**Hand-over note: lunar rover with crane arm, construction toy**

I visited a maker of construction toys that sells into shops across Europe. They need the lead vehicle of a space set: a hand-worked lunar rover with a crane arm, two load platforms and two solar wings, built by children of nine and up. Volume is 200,000 a year.

**What it must do**
- Roll and steer by hand, turning within a 300 mm radius at its middle.
- Keep all four wheels down with one of them on a 25 mm book.
- Lift 80 g, a cargo container or small mining rover, at 175 mm from the crane's slewing axis. It must not tip, and must stay where it is left.
- Set that load on either platform, side by side or in line as you see fit.
- Open and stow both wings with one hand movement.
- Need no more than 10 N at the fingertips on any control.

**Limits**
- Stowed, wheels straight: 350 long, 220 wide, 150 mm high.
- Mass up to 900 g without loads.
- Indoor use, no batteries. EN 71-1 applies.
- Building is half the play, wheels included: no tools, screws or glue. It should survive fifty rebuilds.

**What it must fit**
- Their building system: holes at 8 mm pitch, 4.9 mm bore, counterbores up to 6.2 mm wide and 0.8 mm deep; cross-shaped axles 4.7 mm over 1.84 mm ribs; studs 4.8 mm.
- The loads hang from a 10 mm ball on a slim post.

**Money and means**
They aim at €14 ex works for the rover's pieces, without box. They count every new tool and like pieces that other sets can use.

They run moulding, blow moulding, printing, die-cutting and packing lines and a tool room with milling, grinding and spark erosion. Regular suppliers deliver springs, stampings, turned parts, wire forms, textiles and small motors.

---

**What the brief asks of the structure**

The hardest case is the arm stretched level with its load. The 80 g at about 200 mm gives 0.785 N × 200 = 157 N mm; the arm's own weight brings the shoulder to about 230 N mm and the elbow to 65 N mm. The rest is light: with 80 g on its crane the rover weighs under 9 N, on average about 2 N a wheel.

**Where everything sits**

1. **Platforms side by side, between the wheels.** In line and lengthwise, two 88 mm platforms, a 104 mm nose and a turret that needs 83 mm with its knob make 363 mm, over the limit; turned across they would fit, but their loads would stand where the boom has to stow. With a wheelbase of 192 and wheels of 69 mm, 123 mm stays free between the treads on each side. One platform moulding serves both sides.

2. **Crane over the rear axle, with an elbow.** The slewing axis is at x = 88, 104 mm from each platform's middle. A straight boom of full reach would run into the solar wings when stowed. A 128 mm boom with a 64 mm forearm, set off by 24, reaches 128 + √(64² + 24²) = 196 mm. It folds to end 13 mm behind the wings.

**Four wheels on an uneven floor**

3. **Two rocking axles tied against each other.** Rigid axles would leave a wheel in the air. Springs would be bought parts and let the body lean under the crane. Each axle rocks on the centre line, and links, bell cranks and a 15-hole tie beam on each side make one axle rock opposite to the other. A 25 mm book tilts one axle by asin(25/152) = 9.5°, so each rocks 4.7° from the body; 12.5° is available.

4. **All four wheels steer.** With one steered axle, a 300 mm radius at the rover's middle needs atan(192/284) = 34°, which swings the treads further toward the suspension links. One shaft with a crank at each end moves both track rods. The front knuckle arms point forward and the rear ones back, so the axles steer oppositely. A crank of 8 mm turned 48° gives asin(5.9/16) = 22° at the wheels and a mean radius of about 240 mm. The wheels of an axle stay parallel, so they scrub a little; I accept that for straight, simple arms.

5. **Built wheels.** A one-piece tyre means fewer pieces but nothing to build. Fourteen acetal links at 12 mm pitch clip round a sprocket, each with a TPE pad for grip. The jaws' mouths face the hub, so tension in the ring does not open them.

**Holding 80 g in the air**

6. **Worms at shoulder and elbow.** A friction joint would need over 230 N mm of drag, and the child would fight drag plus load when lifting. A single-start worm on 24 teeth gives 15° a turn. Its lead angle is atan(3.14/25.1) = 7.1°, so it holds above a friction of about 0.12.
   - At a friction of 0.2 the gear pushes with 230/12 = 19 N. The mesh needs 27 N mm and the thrust faces 12, so the 6.8 mm radius knob needs about 6 N.
   - That thrust runs face to face through half bushes into the turret's blocks. The grip on the axle, about 14 N, would not hold it.
   - The elbow has a worm on 8 teeth, then 12 on 28: 18.7 to 1.
   - Each half of the shoulder axle carries 115 N mm: 3 × 115/((4.1 + 2.9) × 1.84²) = 15 MPa of shear where the gate pocket notches a rib, against about 0.58 × 65 = 38 MPa at yield. The cross's sharp inner corners raise it; their radius, and creep under a standing load, are still to be worked out.

7. **Slewing held by friction.** The turntable's acetal top has eight sprung leaves that snap under the ring's ledge and press on its bore with 0.3 mm of preload. They should drag with about 160 N mm. No gear meshes with the ring's 60 teeth.

8. **A hanging fork.** It swings on a smooth pin and needs no third control. Its arms stand 8.7 mm apart, so the 10 mm ball rests on them; two curved teeth keep it from rolling off.

**Wings that hide in the nose**

9. **Lift, then fall open.** Upright wings hinged above the nose would stand 155 mm high. Instead they stow between the nose panels. Lever arms of 48 mm turn 69° and raise a carriage by 48 × sin 69° = 45 mm; the wings then fall outward over the panels.
   - The lift acts 47 mm from the guide rail, so the runner is 43 mm long: it binds only above a friction of 43/(2 × 47) = 0.46.
   - A slit axle in the lever's bearing drags with about 30 N mm, against 0.3 N × 48 = 14 N mm from carriage and wings, so they stay up. At the 16 mm knobs that makes 2.8 N, before rail friction.

**Materials and the price**

10. **Everything moulded, much of it repeated.** The 817 pieces come from 114 moulds; two of these make 186 friction pins. One 12-tooth gear serves as three knobs and as the elbow's pinion. Nothing is bought in, and there are no cables.
    - Acetal for pins, axles, worms and clips, which must spring or slide.
    - ABS for beams, frames and panels.
    - PA6 for gears, ball links, carriage and antennas.
    - TPE for pads, PC for lenses.

11. **Acetal axles, not steel.** The rover holds about 2.5 m of cross axle at 14 mm² section. In steel that is some 275 g against 50 g, which would take the rover past 900 g.

**Making**

- **Beams and blocks:** parted through the middle, with core pins for the holes and 0.6° draft. Pockets leave a 2.0 mm web between holes. Counterbores are 5.7 mm wide, leaving a 0.9 mm rim; 6.2 would leave 0.65, too thin to fill well.
- **Pins:** laid in the parting, slits along the pull. Friction pins are 5.0 across in a 4.9 hole, and the slit lets them spring and take up small errors of hole position.
- **Plain axles:** gated in a pocket 0.6 deep, so that the vestige stays clear of the holes.
- **Axle and stud fits:** 0.02 mm of interference, from ground core pins.
- **Nose panels, side panels and turret shields:** show face in the cavity, lugs on the core, sockets by side cores.
- **Ball links:** slides draw first, so the slit eyes can spring off their cores.

**Assembly and service**

1. Clip the treads round their sprockets; press in the pads.
2. Build the crane round its worms, and the platforms, wings and knuckles as units.
3. Snap the turntable together, then pin the chassis round it with the axles and steering shaft.
4. Pin in the guide rail, slide the carriage down it and hinge the wings.
5. Add cranks, knuckles, nose panels and links, then the wheels.
6. Fit the platforms, set the crane on the turntable and push in its four red pins.

The same four pins free the crane. A fingernail notch lifts each pad.

**Check against the brief**

| Target | Verdict |
|---|---|
| Stowed 350 × 220 × 150 mm | Met: 312 × 190 × 134, over the antennas |
| 900 g | Met on an estimate of 805 g; weigh the first set |
| 300 mm turning radius | Met: about 240 mm |
| 25 mm book | Met: 4.7° of 12.5° |
| 80 g at 175 mm | Met: reach 196 mm |
| Set down on either platform | Met: 104 mm away, within the folding arm's reach |
| No tipping | Met: 230 N mm sideways against 8.7 N × 76 = 660; backward, with arm and load counted at the slewing axis, only a centre of mass behind x = 96 − 230/8.7 = 70 would tip it, and all but the crane balances near the middle |
| Stays where left | Worms lock above a friction of 0.12, but 0.2 is assumed: measure it on moulded gears; slewing drag to be tested once the leaves have relaxed |
| Wings with one movement | To be tested: one lever moves both, but they fall open by their own weight, or are tipped by a toe that meets the nose panel |
| 10 N at the fingers | Shoulder 6, elbow 2 N by calculation; slewing, wing lever and steering to be tested |
| System fit, no tools or batteries | Met: 8 mm pitch, 4.9 bores, 4.7 × 1.84 axles, 4.8 studs; ask whether their own pins' collars enter the 5.7 counterbores |
| Fifty rebuilds, EN 71-1 | To be tested |
| 200,000 a year | 817 × 200,000 = 163 million mouldings; cavities and press hours to be worked out |
| €14 | Not costed; shared moulds and no bought parts serve it. Price material, press time and tools, and ask how many of the 114 moulds they already own |

**Weak spots still open**

- The axle and stud fits are finer than ordinary moulding scatter and need a steady process; their grip must be recalculated with the maker's measured scatter.
- A knob forced hard against its stop can overload its axle. It needs a slipping knob, which isn't in the model yet.
- The forearm must be folded while the boom is raised, so that the boom's cross bar lays the fork flat; the instructions must show this.
- Some low shut-offs, as on the tread link, are straight and will wear sooner than the leaning ones; they must become replaceable inserts.

design.py (build123d, millimetres) builds the pieces and their assembly, and ends with product, the parts list, where each made piece names the folder of its shop programs. Part 1 of 3:

FILE: design.py
"""Lunar rover with a crane arm: a hand-worked model of moulded beams, pins, axles, gears and panels."""

import math
import re
from functools import cache
from itertools import product as every

from build123d import *


PITCH = 8
WIDE = 7.5  # across a beam
THICK = 7.8  # along its holes
THIN = 3.9
HOLE = 4.9
COUNTERBORE = 5.7  # the system's 6.2 leaves too thin a rim to fill
SEAT = 3.1  # middle of a hole to the floor of its counterbore
DRAFT = 0.6
SHUT_OFF = 4  # lean of an edge beside which the halves of a mould shut on each other
POCKET_RING, POCKET_WIDE, POCKET_DEEP = 7.4, 5.4, 2.9
AXLE_D, AXLE_RIB = 4.7, 1.84
GATE_SUNK, GATE_POCKET = 0.6, 1.4  # depth and floor of the pocket that keeps a gate's vestige off the holes that a piece passes
PRESS = 0.1  # interference of the friction pins, which are slit and spring
CLUTCH = 0.02  # interference on a stud and on the tips of an axle's ribs, held by ground core pins: about 14 N slides an axle through a hole
LAND, FLANK = 1, 0.9  # the length over which a cross hole grips, and how much further its flanks run without draft
RELIEF = 1.1  # the slit that lets a cross hole spring
PLAY = 0.2  # of whatever turns or slides
GAP = 0.1  # each piece stays this far inside its cell
PIN_BORE, PIN_LIP, PIN_COLLAR, PIN_SLIT, PIN_ROOT = 3.1, 5.5, 1.4, 1.2, 2.9
COLLAR_FLAT = 2.4  # from a smooth pin's axis to the flat on its collar, where the gate lies
LIP_RAMP = 0.2  # the lip lets go at a pull of about 25 N
BALL, NECK, EYE_R, EYE_WIDE = 5.9, 3.4, 4.1, 4.6
STUD, STUD_HIGH, PLATE = 4.8, 1.7, 3.2
SKIN, CORNER, DIMPLE = 1.3, 1.5, 0.2  # a panel's wall, the radius of its tips, and the depth of the marks in it
BEND = 53.13  # of a bent beam: the 3-4-5 triangle

# Gears, module 1
MODULE, PRESSURE = 1, 20
WORM_TIP, WORM_ROOT, WORM_LONG, WORM_THREAD = 4.9, 3.2, 15.8, 1.25
WORM_LEAD = math.pi * MODULE
SHOULDER_TEETH, SHAFT_TEETH, KNOB_TEETH, ELBOW_TEETH, RING_TEETH = 24, 8, 12, 28, 60

# The two turntables, each clipped together round its rim
RING_HIGH, RING_FACE = 5.6, 4.2  # of the large one's ring, and of its teeth
RING_BORE, RING_LEDGE, RING_RIB = 24, 3.6, 3
RING_WEB, RING_GAP = 1.2, 3.6  # the ribs' height inside the ring, and the gaps in the ledge over them
LEAVES, LEAF_ARC, LEAF_PAD, LEAF_THICK, LEAF_PRELOAD = 8, 36, 12, 1.5, 0.3  # they drag with about 160 N mm
BARB, CLIP_ROOM = 0.45, 1.3  # overlap of a clip, and the window through which it is moulded
FLANGE_R, FLANGE_FACE, CLIP_BORE, CLIP_LEDGE, CLIP_TOP = 10.2, -2.6, 7.6, 0.9, 2.6  # inside the small one, from the middle of its gear
CLIPS, CLIP_STEP, CLIP_WIDE, CLIP_THICK, CLIP_WINDOW = 3, 37, 3.4, 0.85, 104  # on each side of its hub, and the arc of their window

# Wheels
LINKS, LINK_PITCH, LINK_WIDE = 14, 12, 37.6
CHAIN_R = LINK_PITCH / 2 / math.sin(math.pi / LINKS)
LINK_R = CHAIN_R * math.cos(math.pi / LINKS)
LINK_BAR, LINK_UNDER, LINK_TOP, LINK_NOTCH, NOTCH_WIDE = 2, 2.2, 3.6, 3.5, 16.4
JAW_Y, JAW_R, JAW_WIDE, JAW_MOUTH = 5.5, 2.1, 2.5, 1.7
PAD_LONG, PAD_HIGH = 23, 4.8
COVER_R, COVER_RING, COVER_SPOKES, DISH_R, DISH_RIM = 27.6, 7.6, 7, 11.8, -2.4
COVER_BACK = ((12.6, 2.2), (18.8, 6.5), (26, 8.4))  # the arc behind the spokes

# Chassis; x runs toward the tail, and heights are those of the hole grid, which the wheels set down on the floor
WHEEL_X, WHEEL_Y, WHEEL_Z = 96, 76, 36
STAND = Pos(0, 0, LINK_R + LINK_TOP + PAD_HIGH - WHEEL_Z)
KINGPIN_X, KINGPIN_Y = 88, 56
ROCK_Z = 28  # the axles rock about this height
CRANK_X, CRANK_Y, CRANK_Z = 56, 32, 60
DROP_LINK, DRAG_LINK = 40, 48
DECK_Y, DECK_Z = 56, 52
MAST_X = -136
LEVER_X, LEVER_Z, LIFT_ARM = -120, 68, 48
DRAG_LONG = 4.2  # over which the lever's friction axle bears
WING_X, WING_Y, WING_Z = -100, 4, 76
HINGE_X = WING_X + PITCH  # middle of the wings' hinges
GUIDE_X, GUIDE_FOOT, GUIDE_TOP = -118.8, 40.2, 112  # the head of the T rail on which the wing carriage runs
GUIDE_THICK, GUIDE_WIDE, GUIDE_WEB = 2, 4.4, 1.6
RUNNER, HOOKS, HOOK_LONG, HOOK_THICK = 43, 6, 6, 1.6
NOSE_Z, NOSE_Y, NOSE_HIGH = 96, 51.8, 15.8
ANTENNA_X, ANTENNA_Y, ANTENNA_RAKE = -128, 48, 32
LAMP_Y, LAMP_R = 24, 7.9
STRIPE_X, NOSE_IN = -112, 12.1  # middle of the red stripe; inner edge of the nose panels
WING_LONG, WING_WIDE, WING_FACE = 63.8, 31.8, -0.2
SIDE_X, SIDE_Z = -64, 68  # the side panel's foot
RAIL_END = (-PITCH, 2 * PITCH, 2 * PITCH)  # where the side rail enters that panel
SHIELD_R, SHIELD_LUG, SHIELD_RISE, SHIELD_EDGE = 25.2, math.hypot(PITCH, 2 * PITCH) / 2, 7.2, 13

SLEW_X, RING_Z, SHOULDER_Z, WORM_Z = 88, 64.1, 100, 84
BOOM, KNOB_X = 128, -32
FOREARM, FOREARM_OFF = 64, 24
SLEW, ELEVATION, ELBOW, WRIST = -38.5, 53, 57, 10
SHOULDER_WORM_TURN, SHAFT_TURN, ELBOW_WORM_TURN = 280, 1.8, 75

# Ranges, in degrees: each ends where two pieces meet, the wings' on the nose panels
STEERING, ROCK, LEVER_SWING, WING_OPEN = 48, 12.5, 69, 98
SHOULDER_RANGE, ELBOW_RANGE, WRIST_RANGE = (-1.5, 92.5), (0, 210), (-83, 145)
BALL_SWING = [-15, 15]  # what the linkages ask of their balls, which could swing further
CRANK_BALL = {"tilt": BALL_SWING, "lean": [-STEERING - 5, STEERING + 5], "turn": BALL_SWING}  # a steering crank turns its ball in the drag link's eye
ELBOW_RATIO = SHAFT_TEETH * ELBOW_TEETH / KNOB_TEETH
ELBOW_OPEN = 120  # with the fork hanging, the forearm is opened so far before the boom comes down
WRIST_STOWED = 12  # as the forearm folds under the raised boom, the boom's cross bar meets the fork's tails and lays the fork flat
PAYLOAD = 0.08  # kg: the container or the mining rover

WAYS = {"+x": (1, 0, 0), "-x": (-1, 0, 0), "+y": (0, 1, 0), "-y": (0, -1, 0), "+z": (0, 0, 1), "-z": (0, 0, -1)}


def place(point, up="+z", along=None):
    """A place whose z points up and whose x points along; each is a name from WAYS or a vector."""
    up = Vector(WAYS.get(up, up))
    along = Vector(WAYS.get(along, along) or ((0, 1, 0) if abs(up.X) > 0.9 else (1, 0, 0)))
    return Plane(point, x_dir=along, z_dir=up).location


def material(name):
    """Pins, axles, worms, tread links, the guide rail and the turntables' clips are acetal; gears, ball links, the carriage and the antennas nylon; pads TPE, lenses PC, the rest ABS."""
    if name.endswith(("_gear", "drop_link", "drag_link", "carriage", "antenna")):
        return "PA6"
    if name.endswith(("pin", "pin_block", "_axle", "ball_arm", "worm", "tread_link", "turntable_top", "elbow_hub", "guide_rail")) or name[5:].isdigit() and name.startswith("axle"):
        return "acetal (POM)"
    return {"tread_pad": "TPE", "lens": "PC"}.get(name, "ABS")


def slope(run, lean=DRAFT):
    return run * math.tan(math.radians(lean))


# ---------------------------------------------------------------- holes and plugs
# A seat is (kind, place): one cell of a hole or a plug, with its axis along z.

def cross(across, rib):
    with BuildSketch() as section:
        Rectangle(across + 1, rib)
        Rectangle(rib, across + 1)
        Circle(across / 2, mode=Mode.INTERSECT)
    return section.sketch


def turned(*profile):
    """A half section (radius, z), revolved about z."""
    with BuildPart() as solid:
        with BuildSketch(Plane.XZ):
            Polygon(*profile, align=None)
        revolve(axis=Axis.Z)
    return solid.part


def drafted(outline, half):
    """An outline with inside corners, drawn both ways from z = 0 with draft."""
    with BuildPart() as slab:
        extrude(outline, amount=half, dir=(0, 0, 1))
        draft(slab.faces().sort_by(Axis.Z)[1:-1], Plane.XY, DRAFT)
        mirror(about=Plane.XY)
    return slab.part


def both_ways(*half):
    """A half section from z = 0 outward, with its mirror image below."""
    return [(r, -z) for r, z in reversed(half) if z] + list(half)


def sector(arc, *profile):
    """A half section (radius, z), revolved about z through this angle, with its middle on x."""
    with BuildPart() as solid:
        with BuildSketch(Plane.XZ.rotated((0, 0, -arc / 2))):
            Polygon(*profile, align=None)
        revolve(axis=Axis.Z, revolution_arc=arc)
    return solid.part


def keyway(start, low, high, end):
    """A cross hole along z. Its tips grip from low to high and its flanks guide a little further; beyond that both open with draft."""
    def wall(r, first, last):
        return [(r + slope(first - start), start)] * (first > start) + [(r, max(first, start)), (r, last), (r + slope(end - last), end)]

    flank = wall(AXLE_RIB / 2, low - FLANK, high + FLANK)
    with BuildPart() as core:
        for plane in (Plane.XZ, Plane.YZ):
            with BuildSketch(plane):
                Polygon(*flank, *[(-r, z) for r, z in reversed(flank)], align=None)
            extrude(amount=WIDE / 2, both=True)
        add(turned((0, start), *wall((AXLE_D - CLUTCH) / 2, low, high), (0, end)), mode=Mode.INTERSECT)
    return core.part


@cache
def cutter(kind):
    """round: takes a pin; side: the same, cored from +z only by the side pin, with a channel behind it for the lip;
    bore: a plain bearing, cored from +z only; cross: grips an axle; socket: the same, cored from +z only."""
    r, mouth, end = HOLE / 2, COUNTERBORE / 2, PITCH / 2
    counterbore = [(mouth, SEAT), (mouth + slope(end - SEAT), end), (0, end)]
    with BuildPart() as core:
        if kind == "round":
            add(turned(*both_ways((r, 0), (r + slope(SEAT), SEAT), *counterbore)))
        elif kind == "side pin":
            add(turned((0, -SEAT), (r - slope(SEAT) / 2, -SEAT), (r + 1.5 * slope(SEAT), SEAT), *counterbore))
        elif kind == "side":
            add(cutter("side pin"))
            with BuildSketch(Plane.XZ):
                with Locations((0, -SEAT - 0.6)):
                    Rectangle(COUNTERBORE, 1.2)
            extrude(amount=end, both=True, taper=-DRAFT)
        elif kind == "bore":
            add(turned((0, -end), (r, -end), (r + slope(PITCH), end), (0, end)))
        elif kind == "cross":
            add(keyway(-end, -LAND / 2, LAND / 2, end))
        else:
            add(keyway(-end, -end, 2 * LAND - end, end))
    return core.part


def drill(seats):
    for kind in ("round", "side", "bore", "cross", "socket"):
        if places := [spot for what, spot in seats if what == kind]:
            with Locations(*places):
                add(cutter(kind), mode=Mode.SUBTRACT)


def seated(builder, seats=()):
    """The finished piece, which remembers its seats."""
    piece = builder.part
    piece.seats = list(seats)
    return piece


@cache
def pocket():
    """The waisted cores that thin a beam between two holes, from both faces."""
    with BuildPart() as cores:
        with BuildSketch(Plane.XY.offset(THICK / 2)):
            Rectangle(PITCH / 2, POCKET_WIDE)
            with GridLocations(PITCH, 0, 2, 1):
                Circle(POCKET_RING / 2, mode=Mode.SUBTRACT)
        extrude(amount=-POCKET_DEEP, taper=DRAFT)
        mirror(about=Plane.XY)
    return cores.part


def barrel(thick=THICK, across=WIDE):
    return turned(*both_ways((across / 2, 0), (across / 2 - slope(thick / 2), thick / 2), (0, thick / 2)))


def shank(start, end):
    """A length of cross axle along z, with lead-ins."""
    r = AXLE_D / 2
    with BuildPart() as rod:
        extrude(Pos(0, 0, start) * cross(AXLE_D, AXLE_RIB), amount=end - start)
        with BuildSketch(Plane.XZ):
            Polygon((r - 0.5, start), (r + 0.1, start), (r + 0.1, start + 0.6), align=None)
            Polygon((r + 0.1, end - 0.6), (r + 0.1, end), (r - 0.5, end), align=None)
        revolve(axis=Axis.Z, mode=Mode.SUBTRACT)
    return rod.part


def prong(cells, across):
    """A pin's end, from the middle of its collar along z. It springs where it is slit, and has its full size only there;
    the lips run out toward the slit, so that they pass the hole, and are ramped both ways."""
    r, root, lip, bore = across / 2, min(across, HOLE - GAP) / 2, PIN_LIP / 2, PIN_BORE / 2
    last = (cells - 1) * PITCH
    catch, tip = last + PITCH / 2 + SEAT, last + PITCH - GAP
    profile = [(bore - slope(tip) * (cells - 1), 0), (lip, 0), (lip, PIN_COLLAR / 2), (root, PIN_COLLAR / 2)]
    if last:
        profile += [(root, 2), (r, PIN_ROOT), (r, PITCH - PIN_ROOT), (root, PITCH - 2)]
    profile += [(root, last + PIN_ROOT), (r, last + PITCH / 2), (r, catch), (lip, catch + LIP_RAMP), (lip, catch + LIP_RAMP + 0.1), (AXLE_D / 2 - GAP, tip), (bore, tip)]
    with BuildPart() as end:
        add(turned(*profile))
        with BuildSketch(Plane.XZ):
            with Locations((0, tip)):
                SlotOverall(2 * (tip - last - PIN_ROOT), PIN_SLIT, rotation=90)
            if last:
                with Locations((0, PITCH / 2 + 0.2)):
                    SlotOverall(5.6, PIN_SLIT, rotation=90)
        extrude(amount=lip + 1, both=True, mode=Mode.SUBTRACT)
        with BuildSketch(Plane.XY.offset(catch - 0.5)):
            Circle(lip + 1)
            Ellipse(lip + 0.02, r + 0.01, mode=Mode.SUBTRACT)
        extrude(amount=2, mode=Mode.SUBTRACT)
    return end.part


def gate_pocket(floor):
    """A ramped notch that opens toward -x from this point."""
    with BuildPart() as notch:
        with BuildSketch(Plane.XZ):
            with Locations((floor.X, floor.Z)):
                Trapezoid(GATE_POCKET + 2 * GATE_SUNK, GATE_SUNK, 45, rotation=-90, align=(Align.CENTER, Align.MAX))
        extrude(amount=PITCH / 2, both=True)
    return notch.part


def cells(kind, *heights):
    return [(kind, Pos(0, 0, z)) for z in heights]


# ---------------------------------------------------------------- pins and axles

def pin(upper, across):
    """One cell below the collar, and one or two above; the middle of a long pin grips without a lip."""
    with BuildPart() as part:
        add(prong(upper, across))
        add(prong(1, across), rotation=(0, 180, 0))
    return seated(part, cells("pin", -PITCH / 2, (upper - 0.5) * PITCH) + (cells("plug", PITCH / 2) if upper > 1 else []))


def make_pin():
    return pin(1, HOLE + PRESS)


def make_long_pin():
    return pin(2, HOLE + PRESS)


def make_smooth_pin():
    plain = pin(1, HOLE - PLAY)
    with BuildPart() as part:
        add(plain)
        add(gate_pocket(Vector(-COLLAR_FLAT, 0, 0)), rotation=(0, 0, -90), mode=Mode.SUBTRACT)
    return seated(part, plain.seats)


def make_long_smooth_pin():
    """Snaps into one piece; its plain end is the journal of the wrist, and rests in the piece beyond"""
    r, bore, tip = (HOLE - PLAY) / 2, PIN_BORE / 2, 2 * PITCH - GAP
    with BuildPart() as part:
        add(turned((bore - slope(tip), 0), (PIN_LIP / 2, 0), (PIN_LIP / 2, PIN_COLLAR / 2), (r, PIN_COLLAR / 2), (r, tip - 0.5), (r - 0.2, tip), (bore, tip)))
        add(prong(1, HOLE - PLAY), rotation=(0, 180, 0))
        add(gate_pocket(Vector(-COLLAR_FLAT, 0, 0)), rotation=(0, 0, -90), mode=Mode.SUBTRACT)
    return seated(part, cells("pin", -PITCH / 2))


def axle_pin(length):
    """A friction pin above the collar, and so many cells of axle below."""
    with BuildPart() as part:
        add(prong(1, HOLE + PRESS))
        add(turned((0, -GAP), (PIN_LIP / 2, -GAP), (PIN_LIP / 2, GAP), (HOLE / 2 - PLAY, GAP), (HOLE / 2 - PLAY, 1), (0, 1)))
        add(shank(GAP - length * PITCH, 0.5))
    return seated(part, cells("pin", PITCH / 2) + cells("axle", *(-PITCH * (k + 0.5) for k in range(length))))


def make_axle_pin():
    return axle_pin(1)


def make_long_axle_pin():
    return axle_pin(2)


def make_pivot_pin():
    return axle_pin(3)


def make_bush_pin():
    with BuildPart() as part:
        add(prong(2, HOLE + PRESS))
        add(turned((PIN_BORE / 2, 0), (PIN_BORE / 2, -THICK), (WIDE / 2, -THICK), (WIDE / 2, -6.4), (3.2, -6.4), (3.2, -1.4), (WIDE / 2, -1.4), (WIDE / 2, 0)))
    return seated(part, cells("plug", PITCH / 2) + cells("pin", 1.5 * PITCH))


def make_stud_pin():
    with BuildPart() as part:
        add(prong(1, HOLE + PRESS))
        add(turned((PIN_BORE / 2, 0), (PIN_BORE / 2, -STUD_HIGH), (STUD / 2, -STUD_HIGH), (STUD / 2, 0)))
    return seated(part, cells("pin", PITCH / 2))


def make_ball_pin():
    with BuildPart() as part:
        with Locations((0, 0, -PITCH / 2)):
            Sphere(BALL / 2, rotation=(0, 0, 90))
        add(turned((0, -3), (NECK / 2, -3), (NECK / 2, -0.8), (PIN_LIP / 2, -0.3), (PIN_LIP / 2, 0), (0, 0)))
        add(turned((0, -5), (0.75, -5), (0.85, 0), (0, 0)), mode=Mode.SUBTRACT)  # cored
        add(prong(1, HOLE + PRESS))
    return seated(part, cells("pin", PITCH / 2))


def axle_gate(length):
    """Where a plain axle is filled: sunk in the tip of a rib, between the two cells nearest its middle"""
    return Vector(GATE_SUNK - AXLE_D / 2, 0, length % 2 * PITCH / 2)


def axle(length, head=False):
    half = length * PITCH / 2
    with BuildPart() as part:
        add(shank(GAP - half, half - GAP))
        if head:
            with Locations((0, 0, GAP + 0.4 - half)):
                Cylinder(PIN_LIP / 2, 0.8)
        else:
            add(gate_pocket(axle_gate(length)), mode=Mode.SUBTRACT)
    return seated(part, cells("axle", *(PITCH * (k + 0.5) - half for k in range(length))))


def make_axle_2():
    return axle(2)


def make_axle_3():
    return axle(3)


def make_axle_4():
    return axle(4)


def make_axle_5():
    return axle(5)


def make_axle_6():
    return axle(6)


def make_axle_7():
    return axle(7)


def make_axle_9():
    return axle(9)


def make_axle_11():
    return axle(11)


def make_axle_13():
    return axle(13)


def make_stop_axle():
    return axle(3, head=True)


def make_wheel_axle():
    return axle(5, head=True)


def make_friction_axle():
    """An axle of three whose middle is slit like a friction pin: it drags in the wing lever's bearing with about 30 N mm"""
    half, r, end = THICK / 2, (HOLE + PRESS) / 2, 1.5 * PITCH - GAP
    with BuildPart() as part:
        add(turned(*both_ways((r, 0), (r, DRAG_LONG / 2), (AXLE_D / 2 + 0.03, half), (0, half))))
        Box(PITCH, AXLE_D + GAP, PITCH, mode=Mode.INTERSECT)
        add(shank(-end, end))
        with BuildSketch(Plane.XZ):
            SlotOverall(THICK - 0.6, 1.6, rotation=90)
        extrude(amount=PITCH, both=True, mode=Mode.SUBTRACT)
    return seated(part, cells("axle", -PITCH, PITCH))


def make_ball_arm():
    """Keyed into the axle beam, it holds the lower ball of a drop link"""
    reach = 1.5 * PITCH
    with BuildPart() as part:
        add(shank(-reach - 1, PITCH - GAP))
        with Locations((0, 0, -0.6)):
            Cylinder(WIDE / 2, 1)
        with Locations(place((0, 0, -reach), "+x")):
            add(turned((0, -1), (2.1, -1), (2.1, 3), (NECK / 2, 4.5), (NECK / 2, PITCH), (0, PITCH)))
        with Locations(Pos(-1.2, 0, -reach) * Rot(0, -115, 0)):
            Box(PITCH, PITCH, PITCH, align=(Align.CENTER, Align.CENTER, Align.MIN), mode=Mode.SUBTRACT)  # clears the tread at full lock
        with Locations(place((PITCH, 0, -reach), "+x")):
            Sphere(BALL / 2)
            add(turned((0, -1), (1.1, -1), (1.15, 4), (0, 4)), mode=Mode.SUBTRACT)
    return seated(part, cells("axle", PITCH / 2))


def ball_link(length):
    """Two slit eyes that spring over their balls."""
    eye, wide, mouth = EYE_R, EYE_WIDE, BALL - 0.44
    with BuildPart() as part:
        with BuildSketch():
            Rectangle(length, 3.6)
            with GridLocations(length, 0, 2, 1):
                Circle(eye)
                Circle(mouth / 2, mode=Mode.SUBTRACT)
            with GridLocations(length - 11, 0, 2, 1):
                SlotOverall(9, 1.2, mode=Mode.SUBTRACT)
        extrude(amount=wide / 2, both=True)
        with GridLocations(length, 0, 2, 1):
            Sphere(BALL / 2 + 0.05, mode=Mode.SUBTRACT)
        with Locations((0, 0, wide / 2), (0, 0, -wide / 2)):
            Box(length - 23, 1.4, 3, mode=Mode.SUBTRACT)
    return seated(part)


def make_drop_link():
    return ball_link(DROP_LINK)


def make_drag_link():
    return ball_link(DRAG_LINK)


# ---------------------------------------------------------------- beams

@cache
def slit(long, wide):
    """Two drafted blades that meet in the middle of a beam."""
    with BuildPart() as blades:
        with BuildSketch():
            Rectangle(long, wide)
        extrude(amount=PITCH / 2, both=True, taper=-DRAFT)
    return blades.part


def relieve(*places):
    """Slits the cross hole at each place toward the next hole, which lies along x."""
    with Locations(*[spot * Pos(3, 0, 0) for spot in places]):
        add(slit(2.6, RELIEF), mode=Mode.SUBTRACT)


@cache
def waist():
    """What is taken from round an end's cross hole, which lies along y, to leave a rim at each face; the beam runs on along x."""
    with BuildPart() as cores:
        with BuildSketch(Plane.XZ):
            with Locations((-0.8, 0)):
                Rectangle(PITCH, PITCH + 1)
            Circle(3.45, mode=Mode.SUBTRACT)
            Rectangle(PITCH, 4.4, align=(Align.MIN, Align.CENTER), mode=Mode.SUBTRACT)
        extrude(amount=2.7, both=True)
    return cores.part


def bar(holes, thick=THICK):
    """A straight beam along x with one letter a hole: O round and + cross along z, o round and x cross along y."""
    last = (len(holes) - 1) * PITCH
    seats = [("round" if h in "Oo" else "cross", place((k * PITCH, 0, 0), "+y" if h in "ox" else "+z")) for k, h in enumerate(holes)]
    ends = [(0, holes[0], -1), (last, holes[-1], 1)]
    with BuildPart() as part:
        with BuildSketch():
            Rectangle(last, WIDE, align=(Align.MIN, Align.CENTER))
            for x, h, way in ends:
                with Locations((x, 0)):
                    Circle(WIDE / 2) if h in "O+" else Rectangle(PITCH + 1, WIDE)
        extrude(amount=thick / 2, both=True, taper=DRAFT)
        for x, h, way in ends:
            if h in "ox":
                with BuildSketch(Plane.XZ):
                    with Locations((x + way * PITCH / 2, 0)):
                        Rectangle(PITCH, PITCH + 1)
                    with Locations((x, 0)):
                        Circle(THICK / 2, mode=Mode.SUBTRACT)
                extrude(amount=PITCH, both=True, mode=Mode.SUBTRACT)
            if h == "x":
                with Locations(place((x, 0, 0), along=(-way, 0, 0))):
                    add(waist(), mode=Mode.SUBTRACT)
            if h == "+" and thick == THICK:
                relieve(place((x, 0, 0), along=(-way, 0, 0)))
        between = [((k + 0.5) * PITCH, 0, 0) for k in range(len(holes) - 1) if not set(holes[k:k + 2]) & set("ox")]
        if between and thick == THICK:
            with Locations(*between):
                add(pocket(), mode=Mode.SUBTRACT)
        if slits := [(k * PITCH, 0, 0) for k, h in enumerate(holes) if h == "x"]:
            with Locations(*slits):
                add(slit(RELIEF, 4.6), mode=Mode.SUBTRACT)
        drill(seats)
    return seated(part, seats)


def liftarm(points, crosses=()):
    """A flat beam through holes at these points, a pitch or more apart; crosses: which of the two ends take axles."""
    points = [Vector(p) for p in points]
    spans = [place((a + b) / 2, along=tuple(b - a)) for a, b in zip(points, points[1:])]
    seats = [("cross" if k in crosses else "round", Pos(p) * Rot(spans[min(k, len(spans) - 1)].orientation)) for k, p in enumerate(points)]
    with BuildPart() as part:
        with BuildSketch(mode=Mode.PRIVATE) as outline:
            for span, a, b in zip(spans, points, points[1:]):
                with Locations(span):
                    SlotCenterToCenter((b - a).length, WIDE)
        add(drafted(outline.sketch, THICK / 2))
        with Locations(*spans):
            add(pocket(), mode=Mode.SUBTRACT)
        if crosses:
            relieve(*[seats[k][1] * Rot(0, 0, 180 if k else 0) for k in crosses])
        drill(seats)
    return seated(part, seats)


def legs(long, short, angle=90):
    """Hole centres of a beam with its corner at the origin: the long leg along x, the short one at an angle to it."""
    turn = math.radians(angle)
    return [(k * PITCH, 0) for k in range(long - 1, 0, -1)] + [(k * PITCH * math.cos(turn), k * PITCH * math.sin(turn)) for k in range(short)]


def make_beam_2():
    return bar("OO")


def make_beam_3():
    return bar("OOO")


def make_beam_5():
    return bar("O" * 5)


def make_beam_7():
    return bar("O" * 7)


def make_beam_9():
    return bar("O" * 9)


def make_beam_11():
    return bar("O" * 11)


def make_beam_15():
    return bar("O" * 15)


def make_crank_2():
    return bar("+O")


def make_crank_3():
    return bar("+OO")


def make_crank_7():
    return bar("+OOOOOO")


def make_keyed_beam_5():
    return bar("+OOO+")


def make_lever_bearing():
    """A beam of five whose middle hole has no draft where the friction axle drags in it"""
    beam = make_beam_5()
    with BuildPart() as part:
        add(beam)
        with Locations((2 * PITCH, 0, 0)):
            Cylinder(COUNTERBORE / 2, DRAG_LONG)
            Cylinder(HOLE / 2, THICK, mode=Mode.SUBTRACT)
    return seated(part, beam.seats)


def make_track_rod():
    return bar("+" + "O" * 13 + "+")


def make_keyed_beam_7():
    return bar("+OOOOO+")


def make_thin_beam():
    return bar("+O+", THIN)


def make_cross_block():
    return bar("Ox")


def make_long_cross_block():
    return bar("OOx")


def make_bearing_block():
    return bar("OoO")


def make_axle_block():
    return bar("xOx")


def make_pin_block():
    """A bearing block with two pins on each side."""
    block = make_bearing_block()
    roots = [place((x, s * PITCH / 2, 0), (0, s, 0)) for x in (0, 2 * PITCH) for s in (-1, 1)]
    with BuildPart() as part:
        add(block)
        with Locations(*roots):
            add(prong(1, HOLE + PRESS))
            with Locations((0, 0, -0.45)):
                Cylinder(PIN_LIP / 2, 0.9)
    return seated(part, block.seats + [("pin", root * Pos(0, 0, PITCH / 2)) for root in roots])


def make_shaft_bearing():
    return bar("OOo")


def make_hanger():
    return bar("+OOoo")  # the steering shaft and an axle's pivot turn in it


def make_turret_beam():
    return bar("OOOoO")


def make_cross_beam_5():
    return bar("OoOoO")


def make_cross_beam_7():
    return bar("OoOoOoO")


def make_axle_beam():
    return bar("OxOoOoOxOoOoOxO")  # keyed to its pivot, which turns in both hangers


def make_l_beam_2x4():
    return liftarm(legs(4, 2), crosses=[0])


def make_l_beam_3x5():
    return liftarm(legs(5, 3))


def make_bent_beam():
    return liftarm(legs(4, 4, 180 - BEND), crosses=[0, 6])


def make_turret_cheek():
    side = [(2 * PITCH, -3 * PITCH), (2 * PITCH, -2 * PITCH), (2 * PITCH, -PITCH), (PITCH, -PITCH / 2)]
    return liftarm([(-x, y) for x, y in side] + [(0, 0)] + side[::-1], crosses=[0, 8])


def make_bulkhead():
    """Joins the boom's two panels to the cage at its root, to whose axles its lugs are keyed. Its thin middle clears the worm, and a stud in its bridge takes the pull of the boom's back"""
    upright, bridge = make_beam_3(), 2.6
    places = [Pos(s * PITCH, -PITCH, 0) * Rot(0, 0, 90) for s in (-1, 1)]
    seats = [("cross", place((2 * s * PITCH, 0, 0), "+y")) for s in (-1, 1)] + [("bore", place((0, 1.5 * PITCH, 0), "+y"))]
    with BuildPart() as part:
        with Locations(*places):
            add(upright)
        Box(PITCH + 1, WIDE, 3)
        with BuildSketch():
            with Locations((0, PITCH + (WIDE - bridge) / 2 - GAP)):
                Rectangle(2 * PITCH - 3, bridge)
            with Locations(*[(s * PITCH, PITCH) for s in (-1, 1)]):
                Circle(WIDE / 2 - 0.4, mode=Mode.SUBTRACT)
        extrude(amount=THICK / 2 - GAP, both=True, taper=DRAFT)
        for s in (-1, 1):
            with BuildSketch(Plane.XZ):
                Polygon((s * 11.4, -1.5), (s * 2 * PITCH, -1.5), (s * 2 * PITCH, 1.5), (s * 11.4, 1.5), align=None)
                with Locations((2 * s * PITCH, 0)):
                    Circle(WIDE / 2)
            extrude(amount=THICK / 2, both=True)
        drill(seats)
    return seated(part, seats + [(kind, p * spot) for p in places for kind, spot in upright.seats])


def make_platform():
    """An open frame of 11 by 7 holes, which run through its face and its sides in turn; a cross hole in each end keys the cradle."""
    x, y = 5 * PITCH, 3 * PITCH
    rim = {(i * PITCH, s * y) for i in range(-5, 6, 2) for s in (-1, 1)} | {(s * x, j * PITCH) for j in range(-3, 4, 2) for s in (-1, 1)}
    seats = [("round", Pos(*p, 0)) for p in sorted(rim)]
    for s in (-1, 1):
        seats += [("side", place((i * PITCH, s * y, 0), (0, s, 0))) for i in range(-4, 5, 2)]
        seats += [("side" if j else "socket", place((s * x, j * PITCH, 0), (s, 0, 0))) for j in range(-2, 3, 2)]
    with BuildPart() as part:
        with BuildSketch():
            RectangleRounded(2 * x + WIDE, 2 * y + WIDE, WIDE / 2)
        extrude(amount=THICK / 2, both=True, taper=DRAFT)
        with BuildSketch():
            Rectangle(2 * x - WIDE, 2 * y - WIDE)
        extrude(amount=THICK / 2, both=True, taper=-DRAFT, mode=Mode.SUBTRACT)
        drill(seats)
    return seated(part, seats)


# ---------------------------------------------------------------- round connectors

def make_spacer():
    seats = cells("round", 0)
    with BuildPart() as part:
        add(barrel())
        drill(seats)
    return seated(part, seats)


def make_boom_stop():
    """A spacer that is long enough for the raised boom to land squarely on it"""
    seats, half, end = cells("round", 0), THICK / 2, THICK / 2 + 1.6
    with BuildPart() as part:
        add(turned((0, -half), (half - slope(half), -half), (half, 0), (half - slope(end), end), (COUNTERBORE / 2 + slope(end - SEAT), end), (COUNTERBORE / 2, SEAT), (0, SEAT)))
        drill(seats)
    return seated(part, seats)


def bush(thick):
    seats = cells("cross", 0)
    waist, flange = 3.3, thick / 2 - 1.1
    with BuildPart() as part:
        add(turned(*both_ways((waist, 0), (waist, flange - 0.3), (WIDE / 2, flange), (WIDE / 2, thick / 2), (0, thick / 2))))
        drill(seats)
    return seated(part, seats)


def make_bush():
    return bush(THICK)


def make_half_bush():
    return bush(THIN)


def make_axle_joiner():
    seats = [("socket", place((0, 0, s * PITCH / 2), (0, 0, s))) for s in (-1, 1)]
    with BuildPart() as part:
        Cylinder(WIDE / 2, PITCH + THICK)
        drill(seats)
    return seated(part, seats)


def hub(sockets=(), stubs=(), hole="round"):
    """A hole along z, with axle sockets or stub axles that point away from it."""
    seats = cells(hole, 0) + [("socket", place(Vector(WAYS[w]) * PITCH, w, "+z")) for w in sockets]
    with BuildPart() as part:
        add(barrel())
        for way in sockets:
            with Locations(place((0, 0, 0), way, "+z")):
                Cylinder(WIDE / 2 - GAP, 1.5 * PITCH - GAP, align=(Align.CENTER, Align.CENTER, Align.MIN))
        for way in stubs:
            with Locations(place((0, 0, 0), way, "+z")):
                Cylinder(WIDE / 2 - GAP, PITCH / 2 - GAP, align=(Align.CENTER, Align.CENTER, Align.MIN))
                add(shank(3, 1.5 * PITCH - GAP))
        drill(seats)
    return seated(part, seats + [("axle", place(Vector(WAYS[w]) * PITCH, w)) for w in stubs])


def make_end_connector():
    return hub(sockets=["+x"])


def make_keyed_connector():
    return hub(sockets=["+x"], hole="cross")


def make_straight_connector():
    return hub(sockets=["+x", "-x"])


def make_angle_connector():
    return hub(sockets=["+x", "+y"])


def make_straight_hub():
    return hub(stubs=["+x", "-x"])


def make_angle_hub():
    return hub(stubs=["+x", "+y"])


def make_elbow():
    """A quarter bend of pipe whose ends point along x and y from the corner at the origin."""
    end = 1.5 * PITCH - GAP
    seats = [("socket", place(Vector(WAYS[w]) * PITCH, w, "+z")) for w in ("+x", "+y")]
    with BuildPart() as part:
        with BuildLine() as path:
            FilletPolyline((end, 0), (0, 0), (0, end), radius=PITCH)
        with BuildSketch(Plane.YZ.offset(end)):
            Circle(THICK / 2)
        sweep(path=path.line)
        drill(seats)
    return seated(part, seats)


def make_lamp_bracket():
    """Two pin holes, and a socket midway between them"""
    seats = [("round", Pos(0, s * PITCH / 2, 0)) for s in (-1, 1)] + [("socket", place((PITCH, 0, 0), "+x"))]
    with BuildPart() as part:
        with BuildSketch():
            SlotCenterToCenter(PITCH, WIDE, rotation=90)
        extrude(amount=THICK / 2, both=True, taper=DRAFT)
        with Locations(place((3, 0, 0), "+x", "+z")):
            Cylinder(WIDE / 2, 1.5 * PITCH - GAP - 3, align=(Align.CENTER, Align.CENTER, Align.MIN))
        drill(seats)
    return seated(part, seats)


def make_steering_crank():
    """A crank whose two shoulders meet the corners of the tail post at full lock"""
    corner = Vector(PITCH - WIDE / 2, THICK / 2)
    shoulder = 180 - STEERING - corner.get_angle(Vector(1, 0)) - math.degrees(math.asin(WIDE / 2 / corner.length))
    seats = [("cross", Pos()), ("round", Pos(PITCH, 0, 0))]
    with BuildPart() as part:
        with BuildSketch(mode=Mode.PRIVATE) as outline:
            SlotCenterPoint((PITCH / 2, 0), (PITCH, 0), WIDE)
            with PolarLocations(0, 2, -shoulder, 2 * shoulder, endpoint=True):
                Rectangle(5.2, WIDE, align=(Align.MIN, Align.CENTER))
        add(drafted(outline.sketch, THICK / 2))
        drill(seats)
    return seated(part, seats)


def make_knuckle():
    """Keyed to its kingpin at the origin; the wheel's straight bearing one pitch on, the track rod's pin two"""
    heel, toe, r = THICK / 2, 1.5 * PITCH - GAP, HOLE / 2
    seats = [("cross", Pos()), ("round", Pos(2 * PITCH, 0, 0))]
    with BuildPart() as part:
        with BuildSketch():
            with Locations((PITCH, 0)):
                SlotCenterToCenter(2 * PITCH, WIDE)
        extrude(amount=THICK / 2, both=True, taper=DRAFT)
        with Locations(place((PITCH, 0, 0), "+y", "+z")):
            add(turned((0, -heel), (WIDE / 2, -heel), (WIDE / 2, toe), (0, toe)))
            add(turned((0, -heel), (COUNTERBORE / 2, -heel), (COUNTERBORE / 2, -3), (r, -3), (r, toe), (0, toe)), mode=Mode.SUBTRACT)
        drill(seats)
    return seated(part, seats)


def make_fin():
    """A tapering tooth on a cross hole."""
    seats = cells("cross", 0)
    with BuildPart() as part:
        with BuildSketch(mode=Mode.PRIVATE) as outline:
            Circle(WIDE / 2)
            Polygon((0, -3.7), (19, -1), (19, 1), (0, 3.7), align=None)
        add(Pos(0, 0, -THICK / 2) * split(drafted(outline.sketch, THICK), Plane.XY, mode=Mode.PRIVATE))
        with BuildSketch(Plane.XZ):
            with BuildLine():
                ThreePointArc((3.8, THICK / 2), (13, 1.8), (19.2, -2.6))
                Polyline((19.2, -2.6), (19.2, 5), (3.8, 5), (3.8, THICK / 2))
            make_face()
        extrude(amount=PITCH, both=True, mode=Mode.SUBTRACT)
        with BuildSketch(Plane.XY.offset(-THICK / 2)):
            Polygon((4.5, -1.7), (12, -0.7), (12, 0.7), (4.5, 1.7), align=None)
        extrude(amount=4.6, taper=DRAFT, mode=Mode.SUBTRACT)
        drill(seats)
    return seated(part, seats)


def make_fork_tooth():
    """A barrel with a curved blade, which keeps the load's ball on the fork."""
    seats = cells("cross", 0)
    with BuildPart() as part:
        with BuildSketch(mode=Mode.PRIVATE) as outline:
            with BuildLine():
                ThreePointArc((0, 3.2), (6, 3.3), (12, 1.2))
                Line((12, 1.2), (11.4, -0.2))
                ThreePointArc((11.4, -0.2), (6, 1.6), (0, 1.4))
                Line((0, 1.4), (0, 3.2))
            make_face()
            Circle(WIDE / 2)
        add(drafted(outline.sketch, THICK / 2))
        drill(seats)
    return seated(part, seats)


def make_yoke():
    """Carries the elbow shaft's front bearing, and reaches past the pinion to the elbow hub."""
    span, reach = 1.5 * PITCH - GAP, 2 * PITCH
    seats = [("bore", place((0, 0, 0), "-x"))] + [("socket", place((-GAP, s * PITCH, 0), "-x")) for s in (-1, 1)]
    seats += [(kind, place((x, s * (span - THIN + PITCH / 2 - GAP / 2), 0), (0, s, 0))) for kind, x in (("bore", PITCH), ("socket", reach)) for s in (-1, 1)]
    with BuildPart() as part:
        with BuildSketch():
            with Locations((-THICK / 2, 0)):
                Rectangle(reach + PITCH + 1, 2 * span, align=(Align.MIN, Align.CENTER))
            with Locations((WIDE / 2, 0)):
                Rectangle(3 * PITCH, 2 * (span - THIN), align=(Align.MIN, Align.CENTER), mode=Mode.SUBTRACT)
        extrude(amount=THICK / 2, both=True, taper=DRAFT)
        with BuildSketch(Plane.XZ):
            with Locations((reach + PITCH / 2, 0)):
                Rectangle(PITCH, PITCH + 1)
            with Locations((reach, 0)):
                Circle(THICK / 2, mode=Mode.SUBTRACT)
        extrude(amount=2 * PITCH, both=True, mode=Mode.SUBTRACT)
        drill(seats)
    return seated(part, seats)


# ---------------------------------------------------------------- gears

def teeth(count, tip, root, thick):
    """An involute outline; thick: of a tooth on the pitch circle."""
    pitch = count * MODULE / 2
    base = pitch * math.cos(math.radians(PRESSURE))

    def involute(r):
        return math.tan(a := math.acos(min(base / r, 1))) - a

    def spot(r, side, k):
        half = thick / 2 / pitch + involute(pitch) - involute(r)
        return Vector(r, 0).rotate(Axis.Z, 360 * k / count + side * math.degrees(half))

    with BuildSketch() as outline:
        with BuildLine():
            for k in range(count):
                for side in (-1, 1):
                    ThreePointArc(spot(root, side, k), spot((root + tip) / 2, side, k), spot(tip, side, k))
                Line(spot(tip, -1, k), spot(tip, 1, k))
                Line(spot(root, 1, k), spot(root, -1, k + 1))
        make_face()
    return outline.sketch


def worm_wheel(count, holes=0):
    """Stub teeth, which leave the worm a wall round its axle; a wheel with holes has a sunken web."""
    pitch, seats = count * MODULE / 2, cells("cross", 0)
    with BuildPart() as part:
        extrude(teeth(count, pitch + 0.7, pitch - 1.05, 1.3), amount=THIN / 2, both=True)
        if holes:
            with Locations(Pos(), Rot(180, 0, 0)):
                add(turned((0, 1.2), (pitch - 2.4, 1.2), (pitch - 2.3, THIN / 2), (0, THIN / 2)), mode=Mode.SUBTRACT)
            with PolarLocations(6.7, holes, 45):
                Cylinder(HOLE / 2, THICK, mode=Mode.SUBTRACT)
        add(barrel(across=min(WIDE, 2 * pitch - 2)))
        drill(seats)
    return seated(part, seats)


def make_shoulder_gear():
    return worm_wheel(SHOULDER_TEETH, holes=4)


def make_shaft_gear():
    return worm_wheel(SHAFT_TEETH)

def make_knob_gear():
    """Double bevel: the three knobs, and the elbow's pinion."""
    pitch, seats = KNOB_TEETH * MODULE / 2, cells("cross", 0)
    outline = teeth(KNOB_TEETH, pitch + 0.8, pitch - 1.2, 1.3)
    with BuildPart() as part:
        extrude(outline, amount=2, both=True)
        for s in (-1, 1):
            loft([Pos(0, 0, 2 * s) * outline, Pos(0, 0, s * THICK / 2) * outline.scale(0.8)], ruled=True)
            with Locations((0, 0, s * THICK / 2)):
                Cylinder(COUNTERBORE / 2, 1.2, mode=Mode.SUBTRACT)
        drill(seats)
    return seated(part, seats)


def make_worm():
    """Single start, right-handed, four full turns with blunt ends"""
    seats, turns = [("socket", place((0, 0, s * PITCH / 2), (0, 0, s))) for s in (-1, 1)], 4

    def half(r):
        return WORM_THREAD / 2 - (r - PITCH / 2) * math.tan(math.radians(PRESSURE))

    with BuildPart() as thread:
        with BuildLine() as path:
            Helix(WORM_LEAD, turns * WORM_LEAD, PITCH / 2)
        with BuildSketch(Plane.XZ):
            root = WORM_ROOT - 0.2
            Polygon((root, -half(root)), (WORM_TIP, -half(WORM_TIP)), (WORM_TIP, half(WORM_TIP)), (root, half(root)), align=None)
        sweep(path=path.line, is_frenet=True)
    with BuildPart() as part:
        Cylinder(WORM_ROOT, WORM_LONG, rotation=(0, 0, 45))
        with Locations(Pos(0, 0, -turns * WORM_LEAD / 2) * Rot(0, 0, 180)):
            add(thread.part)
        drill(seats)
    return seated(part, seats)


@cache
def lug_bar(length, foot, wide=THICK):
    """A drafted bar along x whose round corners lie about holes along y at z = 0; it stands on z = -foot."""
    r, half = WIDE / 2, length / 2
    with BuildPart() as part:
        with BuildSketch(Plane.XZ):
            with BuildLine():
                FilletPolyline((-half - r - slope(foot), -foot), (-half - r + slope(r), r), (half + r - slope(r), r), (half + r + slope(foot), -foot), radius=r - 0.15)
                Line((half + r + slope(foot), -foot), (-half - r - slope(foot), -foot))
            make_face()
        extrude(amount=wide, both=True)
        with BuildSketch(Plane.XY.offset(-foot)):
            Rectangle(length + 2 * WIDE, wide)
        extrude(amount=foot + WIDE, taper=DRAFT, mode=Mode.INTERSECT)
    return part.part


def make_elbow_gear():
    """The toothed half of the small turntable, with bevel gaps toward the pinion; its lugs carry the forearm.
    The hub's flange runs in its face and the hub's clips behind its ledge, which is ramped where it stops under the bridge."""
    pitch, half = ELBOW_TEETH * MODULE / 2, THICK / 2
    cone = math.degrees(math.atan(KNOB_TEETH / ELBOW_TEETH))
    seats = [("round", place((s * PITCH, 0, PITCH), "+y")) for s in (-1, 1)]
    room, flange = CLIP_BORE + 1, FLANGE_R + GAP
    with BuildPart() as opening:
        add(turned((0, FLANGE_FACE), (room, FLANGE_FACE), (room, half), (0, half)))
        with BuildSketch(Plane.YZ):
            Polygon(*[(s * y, z) for s in (-1, 1) for y, z in ((half, FLANGE_FACE), (half, CLIP_LEDGE - 0.3), (half + 0.7, CLIP_LEDGE), (pitch, CLIP_LEDGE), (pitch, half), (half, half), (half, CLIP_TOP))[::s]], align=None)
        extrude(amount=pitch, both=True, mode=Mode.INTERSECT)
        add(turned((0, -half), (flange, -half), (flange, FLANGE_FACE), (CLIP_BORE + 0.4, FLANGE_FACE), (CLIP_BORE, FLANGE_FACE + 0.8), (CLIP_BORE, CLIP_LEDGE), (0, CLIP_LEDGE)))
    with BuildPart() as gap:
        with BuildSketch(Plane.YZ):
            Polygon((-0.5, -1.2), (0.5, -1.2), (1.25, 1), (1.25, 3), (-1.25, 3), (-1.25, 1), align=None)
        extrude(amount=4, both=True)
    bevel_gap = split(Pos(pitch, 0, -2) * Rot(180, 0, 0) * Rot(0, cone, 0) * gap.part, Plane.YZ.offset(pitch - 2.7))
    with BuildPart() as part:
        extrude(teeth(ELBOW_TEETH, pitch + 0.9, pitch - 1.2, 1.3), amount=half, both=True)
        add(turned((0, -half), (pitch - 2.2, -half), (pitch, -2.9), (pitch + 1, -2), (pitch + 1, 1.4), (pitch, 2.6), (pitch - 1.4, half), (0, half)), mode=Mode.INTERSECT)
        with PolarLocations(0, ELBOW_TEETH, 180 / ELBOW_TEETH):
            add(bevel_gap, mode=Mode.SUBTRACT)
        add(opening.part, mode=Mode.SUBTRACT)
        with Locations(*[(s * PITCH, 0, PITCH) for s in (-1, 1)]):
            add(lug_bar(0, PITCH - half))
        drill(seats)
    return seated(part, seats)


def clip_block():
    """What a clip of the elbow hub is cut from: it hangs from the flange's face along x, and its two sides lean."""
    with BuildPart() as block:
        with BuildSketch(Plane.YZ):
            with Locations((0, GAP - PITCH - FLANGE_FACE)):
                Trapezoid(CLIP_WIDE, CLIP_TOP - FLANGE_FACE, 90 - SHUT_OFF, rotation=180, align=(Align.CENTER, Align.MIN))
        extrude(amount=FLANGE_R)
    return block.part


def make_elbow_hub():
    """The plain half of the small turntable: its flange runs in the gear's face, and six square-backed clips hold the two together."""
    seats = [("round", place((s * PITCH, 0, 0), "+y")) for s in (-1, 1)] + cells("round", 0)
    foot, r = PITCH / 2, CLIP_BORE - GAP
    face, catch, tip = (-PITCH - z for z in (FLANGE_FACE - GAP, CLIP_LEDGE + GAP, CLIP_TOP - PLAY))
    barb, back = CLIP_BORE + BARB, r - CLIP_THICK
    window = sector(CLIP_WINDOW, (r, -foot), (r + CLIP_ROOM, -foot), (r + CLIP_ROOM, face), (r, face))
    with BuildPart() as clip:
        add(sector(CLIP_STEP, (back, face), (r, face), (r, catch), (barb, catch), (barb, catch - 0.3), (r, tip), (back, tip)))
        add(clip_block(), mode=Mode.INTERSECT)
    with BuildPart() as part:
        add(lug_bar(2 * PITCH, foot))
        add(turned((COUNTERBORE / 2, -foot), (FLANGE_R, -foot), (FLANGE_R, face), (COUNTERBORE / 2, face)))
        with PolarLocations(0, 2, 90):
            add(window, mode=Mode.SUBTRACT)
            with PolarLocations(0, CLIPS, -CLIP_STEP, 2 * CLIP_STEP, endpoint=True):
                add(clip.part)
        drill(seats)
    return seated(part, seats)


def make_turntable_base():
    """The toothed ring, with a ledge for the top's barbs, and two ribs that carry its lugs, which are keyed to the hangers' axles; origin under the ring.
    The gaps in the ledge, over the ribs, are narrower than a barb."""
    pitch, drop, wall = RING_TEETH * MODULE / 2, PITCH / 2 + GAP, RING_BORE + 2
    seats = [("socket" if x else "side", place((x, s * PITCH, -drop), (0, s, 0))) for x in (-PITCH, 0, PITCH) for s in (-1, 1)]
    with BuildPart() as gaps:
        with GridLocations(0, 2 * PITCH, 1, 2):
            Box(2 * pitch, RING_GAP, 4 * RING_HIGH)
        add(turned((0, 0), (wall + GAP, 0), (wall + GAP + slope(RING_HIGH), RING_HIGH), (0, RING_HIGH)), mode=Mode.INTERSECT)
    with BuildPart() as part:
        loft([Pos(0, 0, z) * teeth(RING_TEETH, pitch + 0.9 - slope(z), pitch - 1.1 - slope(z), 1.5 - 2 * slope(z)) for z in (0, RING_FACE)], ruled=True)
        add(turned((0, RING_FACE), (pitch - 1.3, RING_FACE), (pitch - 1.4, RING_HIGH), (0, RING_HIGH)))
        add(turned((0, 0), (wall + slope(RING_LEDGE), 0), (wall, RING_LEDGE), (RING_BORE, RING_LEDGE), (RING_BORE, RING_HIGH - 0.6), (RING_BORE + 0.5, RING_HIGH), (0, RING_HIGH)), mode=Mode.SUBTRACT)
        add(gaps.part, mode=Mode.SUBTRACT)
        with BuildSketch() as ribs:
            with GridLocations(0, 2 * PITCH, 1, 2):
                Rectangle(2 * wall + 1, RING_RIB)
        extrude(amount=-2.8, taper=DRAFT)
        with BuildSketch():
            add(ribs.sketch)
            Rectangle(3 * PITCH, 3 * PITCH)
        extrude(amount=RING_WEB)
        with Locations(*[Pos(0, s * PITCH, -drop) * Rot(180, 0, 0) for s in (-1, 1)]):
            add(lug_bar(2 * PITCH, drop))
        drill(seats)
    return seated(part, seats)


def make_turntable_top():
    """A disc with two lugs; same origin as the base. Each window holds a leaf that runs round from its post to a barbed pad,
    which snaps under the base's ledge and presses on its bore."""
    under, top, rise, foot = RING_HIGH + GAP, PITCH - 2 * GAP, 1.5 * PITCH - GAP, 1.5
    r, pad, catch = RING_BORE - PLAY, RING_BORE + LEAF_PRELOAD, RING_LEDGE - GAP
    back, gap = r - LEAF_THICK, 3
    post = 360 / LEAVES - LEAF_ARC - gap
    seats = [("side", place((x, s * PITCH, rise), (0, s, 0))) for x in (-PITCH, 0, PITCH) for s in (-1, 1)]
    window = sector(LEAF_ARC + gap, (back - CLIP_ROOM, under), (pad + CLIP_ROOM, under), (pad + CLIP_ROOM, top), (back - CLIP_ROOM, top))
    leaf = sector(LEAF_ARC + post, (back, foot), (r, foot), (r, top), (back, top))
    barb = sector(LEAF_PAD, (r, foot), (pad + BARB, catch - 0.3), (pad + BARB, catch), (pad, catch), (pad, top), (r, top))
    with BuildPart() as part:
        add(turned((0, under), (28.2, under), (28.2, top - 0.8), (27.4, top), (0, top)))
        with PolarLocations(0, LEAVES, (gap + LEAF_PAD - LEAF_ARC) / 2):
            add(window, mode=Mode.SUBTRACT)
        with PolarLocations(0, LEAVES, (LEAF_PAD - LEAF_ARC - post) / 2):
            add(leaf)
        with PolarLocations(0, LEAVES):
            add(barb)
        with Locations(*[(0, s * PITCH, rise) for s in (-1, 1)]):
            add(lug_bar(2 * PITCH, rise - top))
        drill(seats)
    return seated(part, seats)


# ---------------------------------------------------------------- wheels; z is the axle, outward

def make_sprocket():
    """A notched rim round z = 0, with its hub and web to the inside."""
    rim, web, seats = CHAIN_R - 3.2, -1, cells("cross", -PITCH / 2)
    with BuildPart() as part:
        with BuildSketch():
            Circle(CHAIN_R + 1)
            with PolarLocations(CHAIN_R + 2, LINKS):
                SlotCenterToCenter(4, LINK_BAR + 2 * GAP, mode=Mode.SUBTRACT)
        extrude(amount=THICK / 2, both=True, taper=DRAFT)
        for s in (-1, 1):
            add(turned((0, web + s * 0.9), (rim - slope(4), web + s * 0.9), (rim, s * THICK / 2), (0, s * THICK / 2)), mode=Mode.SUBTRACT)
        add(turned((0, web), (THICK / 2, web), (THICK / 2 - slope(THICK), GAP - PITCH), (0, GAP - PITCH)))
        drill(seats)
    return seated(part, seats)


def make_tread_link():
    """x runs round the wheel, y across it, z outward from the line of the hinges: a bar at one end, and at the other a tongue between two jaws that clip down over the next bar."""
    half, notch, web = LINK_PITCH / 2, LINK_NOTCH, THICK / 2 + PLAY
    with BuildPart() as part:
        with BuildSketch(Plane.XY.offset(LINK_UNDER)):
            Rectangle(11.6, LINK_WIDE)
            for s, wide in ((1, NOTCH_WIDE), (-1, 2 * (JAW_Y + JAW_WIDE))):
                with Locations((s * (notch + 2), 0)):
                    Rectangle(4, wide, mode=Mode.SUBTRACT)
            with Locations((-half + 1, 0)):
                Rectangle(4, WIDE)
            with GridLocations(0, 2 * PITCH, 1, 2):
                Circle(HOLE / 2, mode=Mode.SUBTRACT)
        extrude(amount=LINK_TOP - LINK_UNDER)
        with BuildSketch(Plane.XY.offset(LINK_TOP)):
            with GridLocations(9.8, LINK_WIDE - 10.6, 2, 2):
                Rectangle(1.2, 10.6)
            with GridLocations(3.4, LINK_WIDE - 7, 2, 2):
                Rectangle(1.2, 7)
        extrude(amount=1)
        for s in (-1, 1):
            with BuildSketch(Plane.XZ.offset(s * web)):
                Polygon((-notch, LINK_UNDER), (0, 0), (half, -LINK_BAR / 2), (half, LINK_BAR / 2), (notch, LINK_UNDER + 0.8), (-notch, LINK_UNDER + 0.8), align=None)
            extrude(amount=s * (JAW_Y - PLAY - web), dir=(0, -1, 0))
            with BuildSketch(Plane.XZ.offset(s * JAW_Y)):
                with Locations((-half, 0)):
                    Circle(JAW_R)
                Polygon((-half, 0), (JAW_R - half, 0), (-2.9, LINK_UNDER), (-2.9, LINK_TOP), (-notch - 1, LINK_TOP), (-half - 0.8, 1.9), align=None)
                with Locations((-half, 0)):
                    Circle((LINK_BAR + PLAY) / 2, mode=Mode.SUBTRACT)
                    Polygon(*[(e * x, z) for e in (-1, 1) for x, z in ((JAW_MOUTH / 2, 0), (JAW_MOUTH / 2, -1), (JAW_MOUTH / 2 + 0.4, -JAW_R))[::-e]], align=None, mode=Mode.SUBTRACT)
            extrude(amount=s * JAW_WIDE, dir=(0, -1, 0))
        with Locations(place((half, 0, 0), "+y")):
            Cylinder(LINK_BAR / 2, 2 * (JAW_Y + JAW_WIDE))
    return seated(part, [("round", Pos(0, s * PITCH, LINK_UNDER)) for s in (-1, 1)])


def nail_notch(side):
    """Where a finger nail gets under a pad."""
    with BuildPart() as core:
        with BuildSketch(Plane.YZ.offset(side * 3.2)):
            Trapezoid(7, 1.3, 45, align=(Align.CENTER, Align.MIN))
        extrude(amount=side)
    return core.part


def make_tread_pad():
    """Lies on z = 0, with two hollow plugs below, whose rings swell behind the link's plate."""
    plug = HOLE / 2 + PRESS
    with BuildPart() as part:
        with BuildSketch():
            SlotOverall(PAD_LONG, 7.8, rotation=90)
        extrude(amount=2, taper=2)
        extrude(part.faces().sort_by(Axis.Z)[-1], amount=PAD_HIGH - 2, taper=22)
        with GridLocations(0, 2 * PITCH, 1, 2):
            add(turned((0, 0), (0, -2.2), (plug - 0.3, -2.2), (plug + 0.12, -1.7), (plug + 0.12, -1.5), (plug, -1.4), (plug, 0)))
            add(turned((0, -2.2), (1.3, -2.2), (1.1, 2.5), (0, 2.5)), mode=Mode.SUBTRACT)
        with BuildSketch():
            SlotOverall(9.5, 4, rotation=90)
        extrude(amount=3, taper=8, mode=Mode.SUBTRACT)
        for s in (-1, 1):
            add(nail_notch(s), mode=Mode.SUBTRACT)
    return seated(part, [("plug", Pos(0, s * PITCH, 0)) for s in (-1, 1)])


def make_wheel_cover():
    """A ring on seven dished, forked spokes, whose twigs meet their neighbours'; origin in the middle of the hub."""
    seats, half, ring = cells("cross", 0), THICK / 2, COVER_R - 2.1
    windows = [  # angle from a spoke, floor, draft, corner radius, half outline from the hub outward
        (180 / COVER_SPOKES, 2, 4, 1.2, [(9.5, 1.9), (15.2, 4.3), (18, 2.9), (21.4, 0)]),
        (0, 5.3, 7, 0.5, [(16.8, 0), (27.4, 3.2)]),
        *[(16 * s, 6.8, 8, 0.9, [(20.2, 0), (22.4, 1.5), (27.4, 2.3)]) for s in (-1, 1)]]
    with BuildPart() as part:
        with BuildSketch(Plane.XZ):
            with BuildLine():
                Line(COVER_BACK[-1], (ring + 0.5, 10.8))
                ThreePointArc((ring + 0.5, 10.8), (17.5, 9.2), (10.8, half))
                Polyline((10.8, half), (0, half), (0, -half), (WIDE / 2, -half), (WIDE / 2 + slope(6), 2.2), COVER_BACK[0])
                ThreePointArc(*COVER_BACK)
            make_face()
        revolve(axis=Axis.Z)
        for angle, floor, lean, corner, side in windows:
            with BuildSketch(Plane.XY.offset(floor), mode=Mode.PRIVATE) as window:
                Polygon(*[(x, -y) for x, y in side], *[(x, y) for x, y in reversed(side) if y], align=None)
                fillet(window.vertices(), corner)
            core = extrude(window.sketch, amount=11.5 - floor, taper=-lean, mode=Mode.PRIVATE)
            with PolarLocations(0, COVER_SPOKES, angle):
                add(core, mode=Mode.SUBTRACT)
        add(turned((ring, COVER_RING), (COVER_R, COVER_RING), (COVER_R - 0.06, 13), (COVER_R - 1.1, 13), (COVER_R - 1.2, 12), (ring + 0.1, 11.8)))
        spokes = part.faces().filter_by(GeomType.TORUS).sort_by(Axis.Z)[-1]
        fillet(spokes.edges().filter_by(GeomType.CIRCLE, reverse=True), 0.4)
        drill(seats)
    return seated(part, seats)


def make_dish():
    seats, half = cells("cross", 0), THICK / 2
    with BuildPart() as part:
        add(turned((0, -half), (WIDE / 2, -half), (WIDE / 2, -2.2), (DISH_R, DISH_RIM), (DISH_R, -1.2), (WIDE / 2, -0.4), (WIDE / 2 - slope(4), half - 0.4), (WIDE / 2 - 0.5, half), (0, half)))
        drill(seats)
    return seated(part, seats)


# ---------------------------------------------------------------- panels; each is drawn for the right side

def mirrored(piece):
    """The piece for the left side."""
    with BuildPart() as part:
        add(mirror(piece, about=Plane.XZ, mode=Mode.PRIVATE))
    flip = Vector(1, -1, 1)
    turn = [(kind, Plane(spot)) for kind, spot in piece.seats]
    return seated(part, [(kind, place(Vector(*(a * b for a, b in zip(p.origin, flip))), tuple(a * b for a, b in zip(p.z_dir, flip)))) for kind, p in turn])


def hull(centre, wide, high, inset=0.0):
    """An elliptic prism along x, which a panel's skin follows."""
    with BuildPart() as part:
        with BuildSketch(Plane.YZ):
            with Locations(centre):
                Ellipse(wide - inset, high - inset)
        extrude(amount=90, both=True)
    return part.part


TOP_HULL = ((NOSE_IN, 0), NOSE_Y - NOSE_IN, NOSE_HIGH)
CHIN_HULL = ((3.5 * PITCH, 0), NOSE_Y - 3.5 * PITCH, NOSE_HIGH)
SIDE_HULL = ((1.5 * PITCH, 0), 2 * PITCH - GAP, 21.5)
SHIELD_HULL = ((0, SHIELD_RISE - SHIELD_R), SHIELD_R, SHIELD_R)


def skin(form, outline, plane, rounded=()):
    """The hull's skin within an outline that is drawn on this plane, on the side to which the plane looks; rounded."""
    with BuildPart() as part:
        with BuildSketch(plane) as shell:
            Polygon(*outline, align=None)
            if rounded:
                fillet([shell.vertices().sort_by_distance(outline[k])[0] for k in rounded], CORNER)
        extrude(amount=30, dir=plane.z_dir)
        add(hull(*form), mode=Mode.INTERSECT)
        add(hull(*form, SKIN), mode=Mode.SUBTRACT)
    return part.part


def dimple(form, spot, across):
    """A shallow round mark in a hull's skin; the place's z points out through the skin."""
    with BuildPart() as part:
        with Locations(spot):
            Cylinder(across / 2, 30, align=(Align.CENTER, Align.CENTER, Align.MIN))
        add(hull(*form, DIMPLE), mode=Mode.SUBTRACT)
    return part.part


def hung(form, places, length=0):
    """Lugs that grow out of a hull's skin; each place's z points away from the skin and its y along the lug's holes."""
    with BuildPart() as part:
        with Locations(*places):
            add(lug_bar(length, 12, THICK + slope(12)))
        add(hull(*form, SKIN / 2), mode=Mode.INTERSECT)
    return part.part


def end_wall(form, inner, way):
    """The wall across a nose panel behind the lamp, from this y outward; way: up or down from the panel's widest line."""
    with BuildPart() as part:
        with BuildSketch(Plane.XY.offset(2 * GAP * way)):
            with Locations((-PITCH, inner)):
                Rectangle(1.2, NOSE_Y, align=(Align.CENTER, Align.MIN))
        extrude(amount=NOSE_HIGH * way, taper=-DRAFT)
        add(hull(*form, SKIN / 2), mode=Mode.INTERSECT)
    return part.part
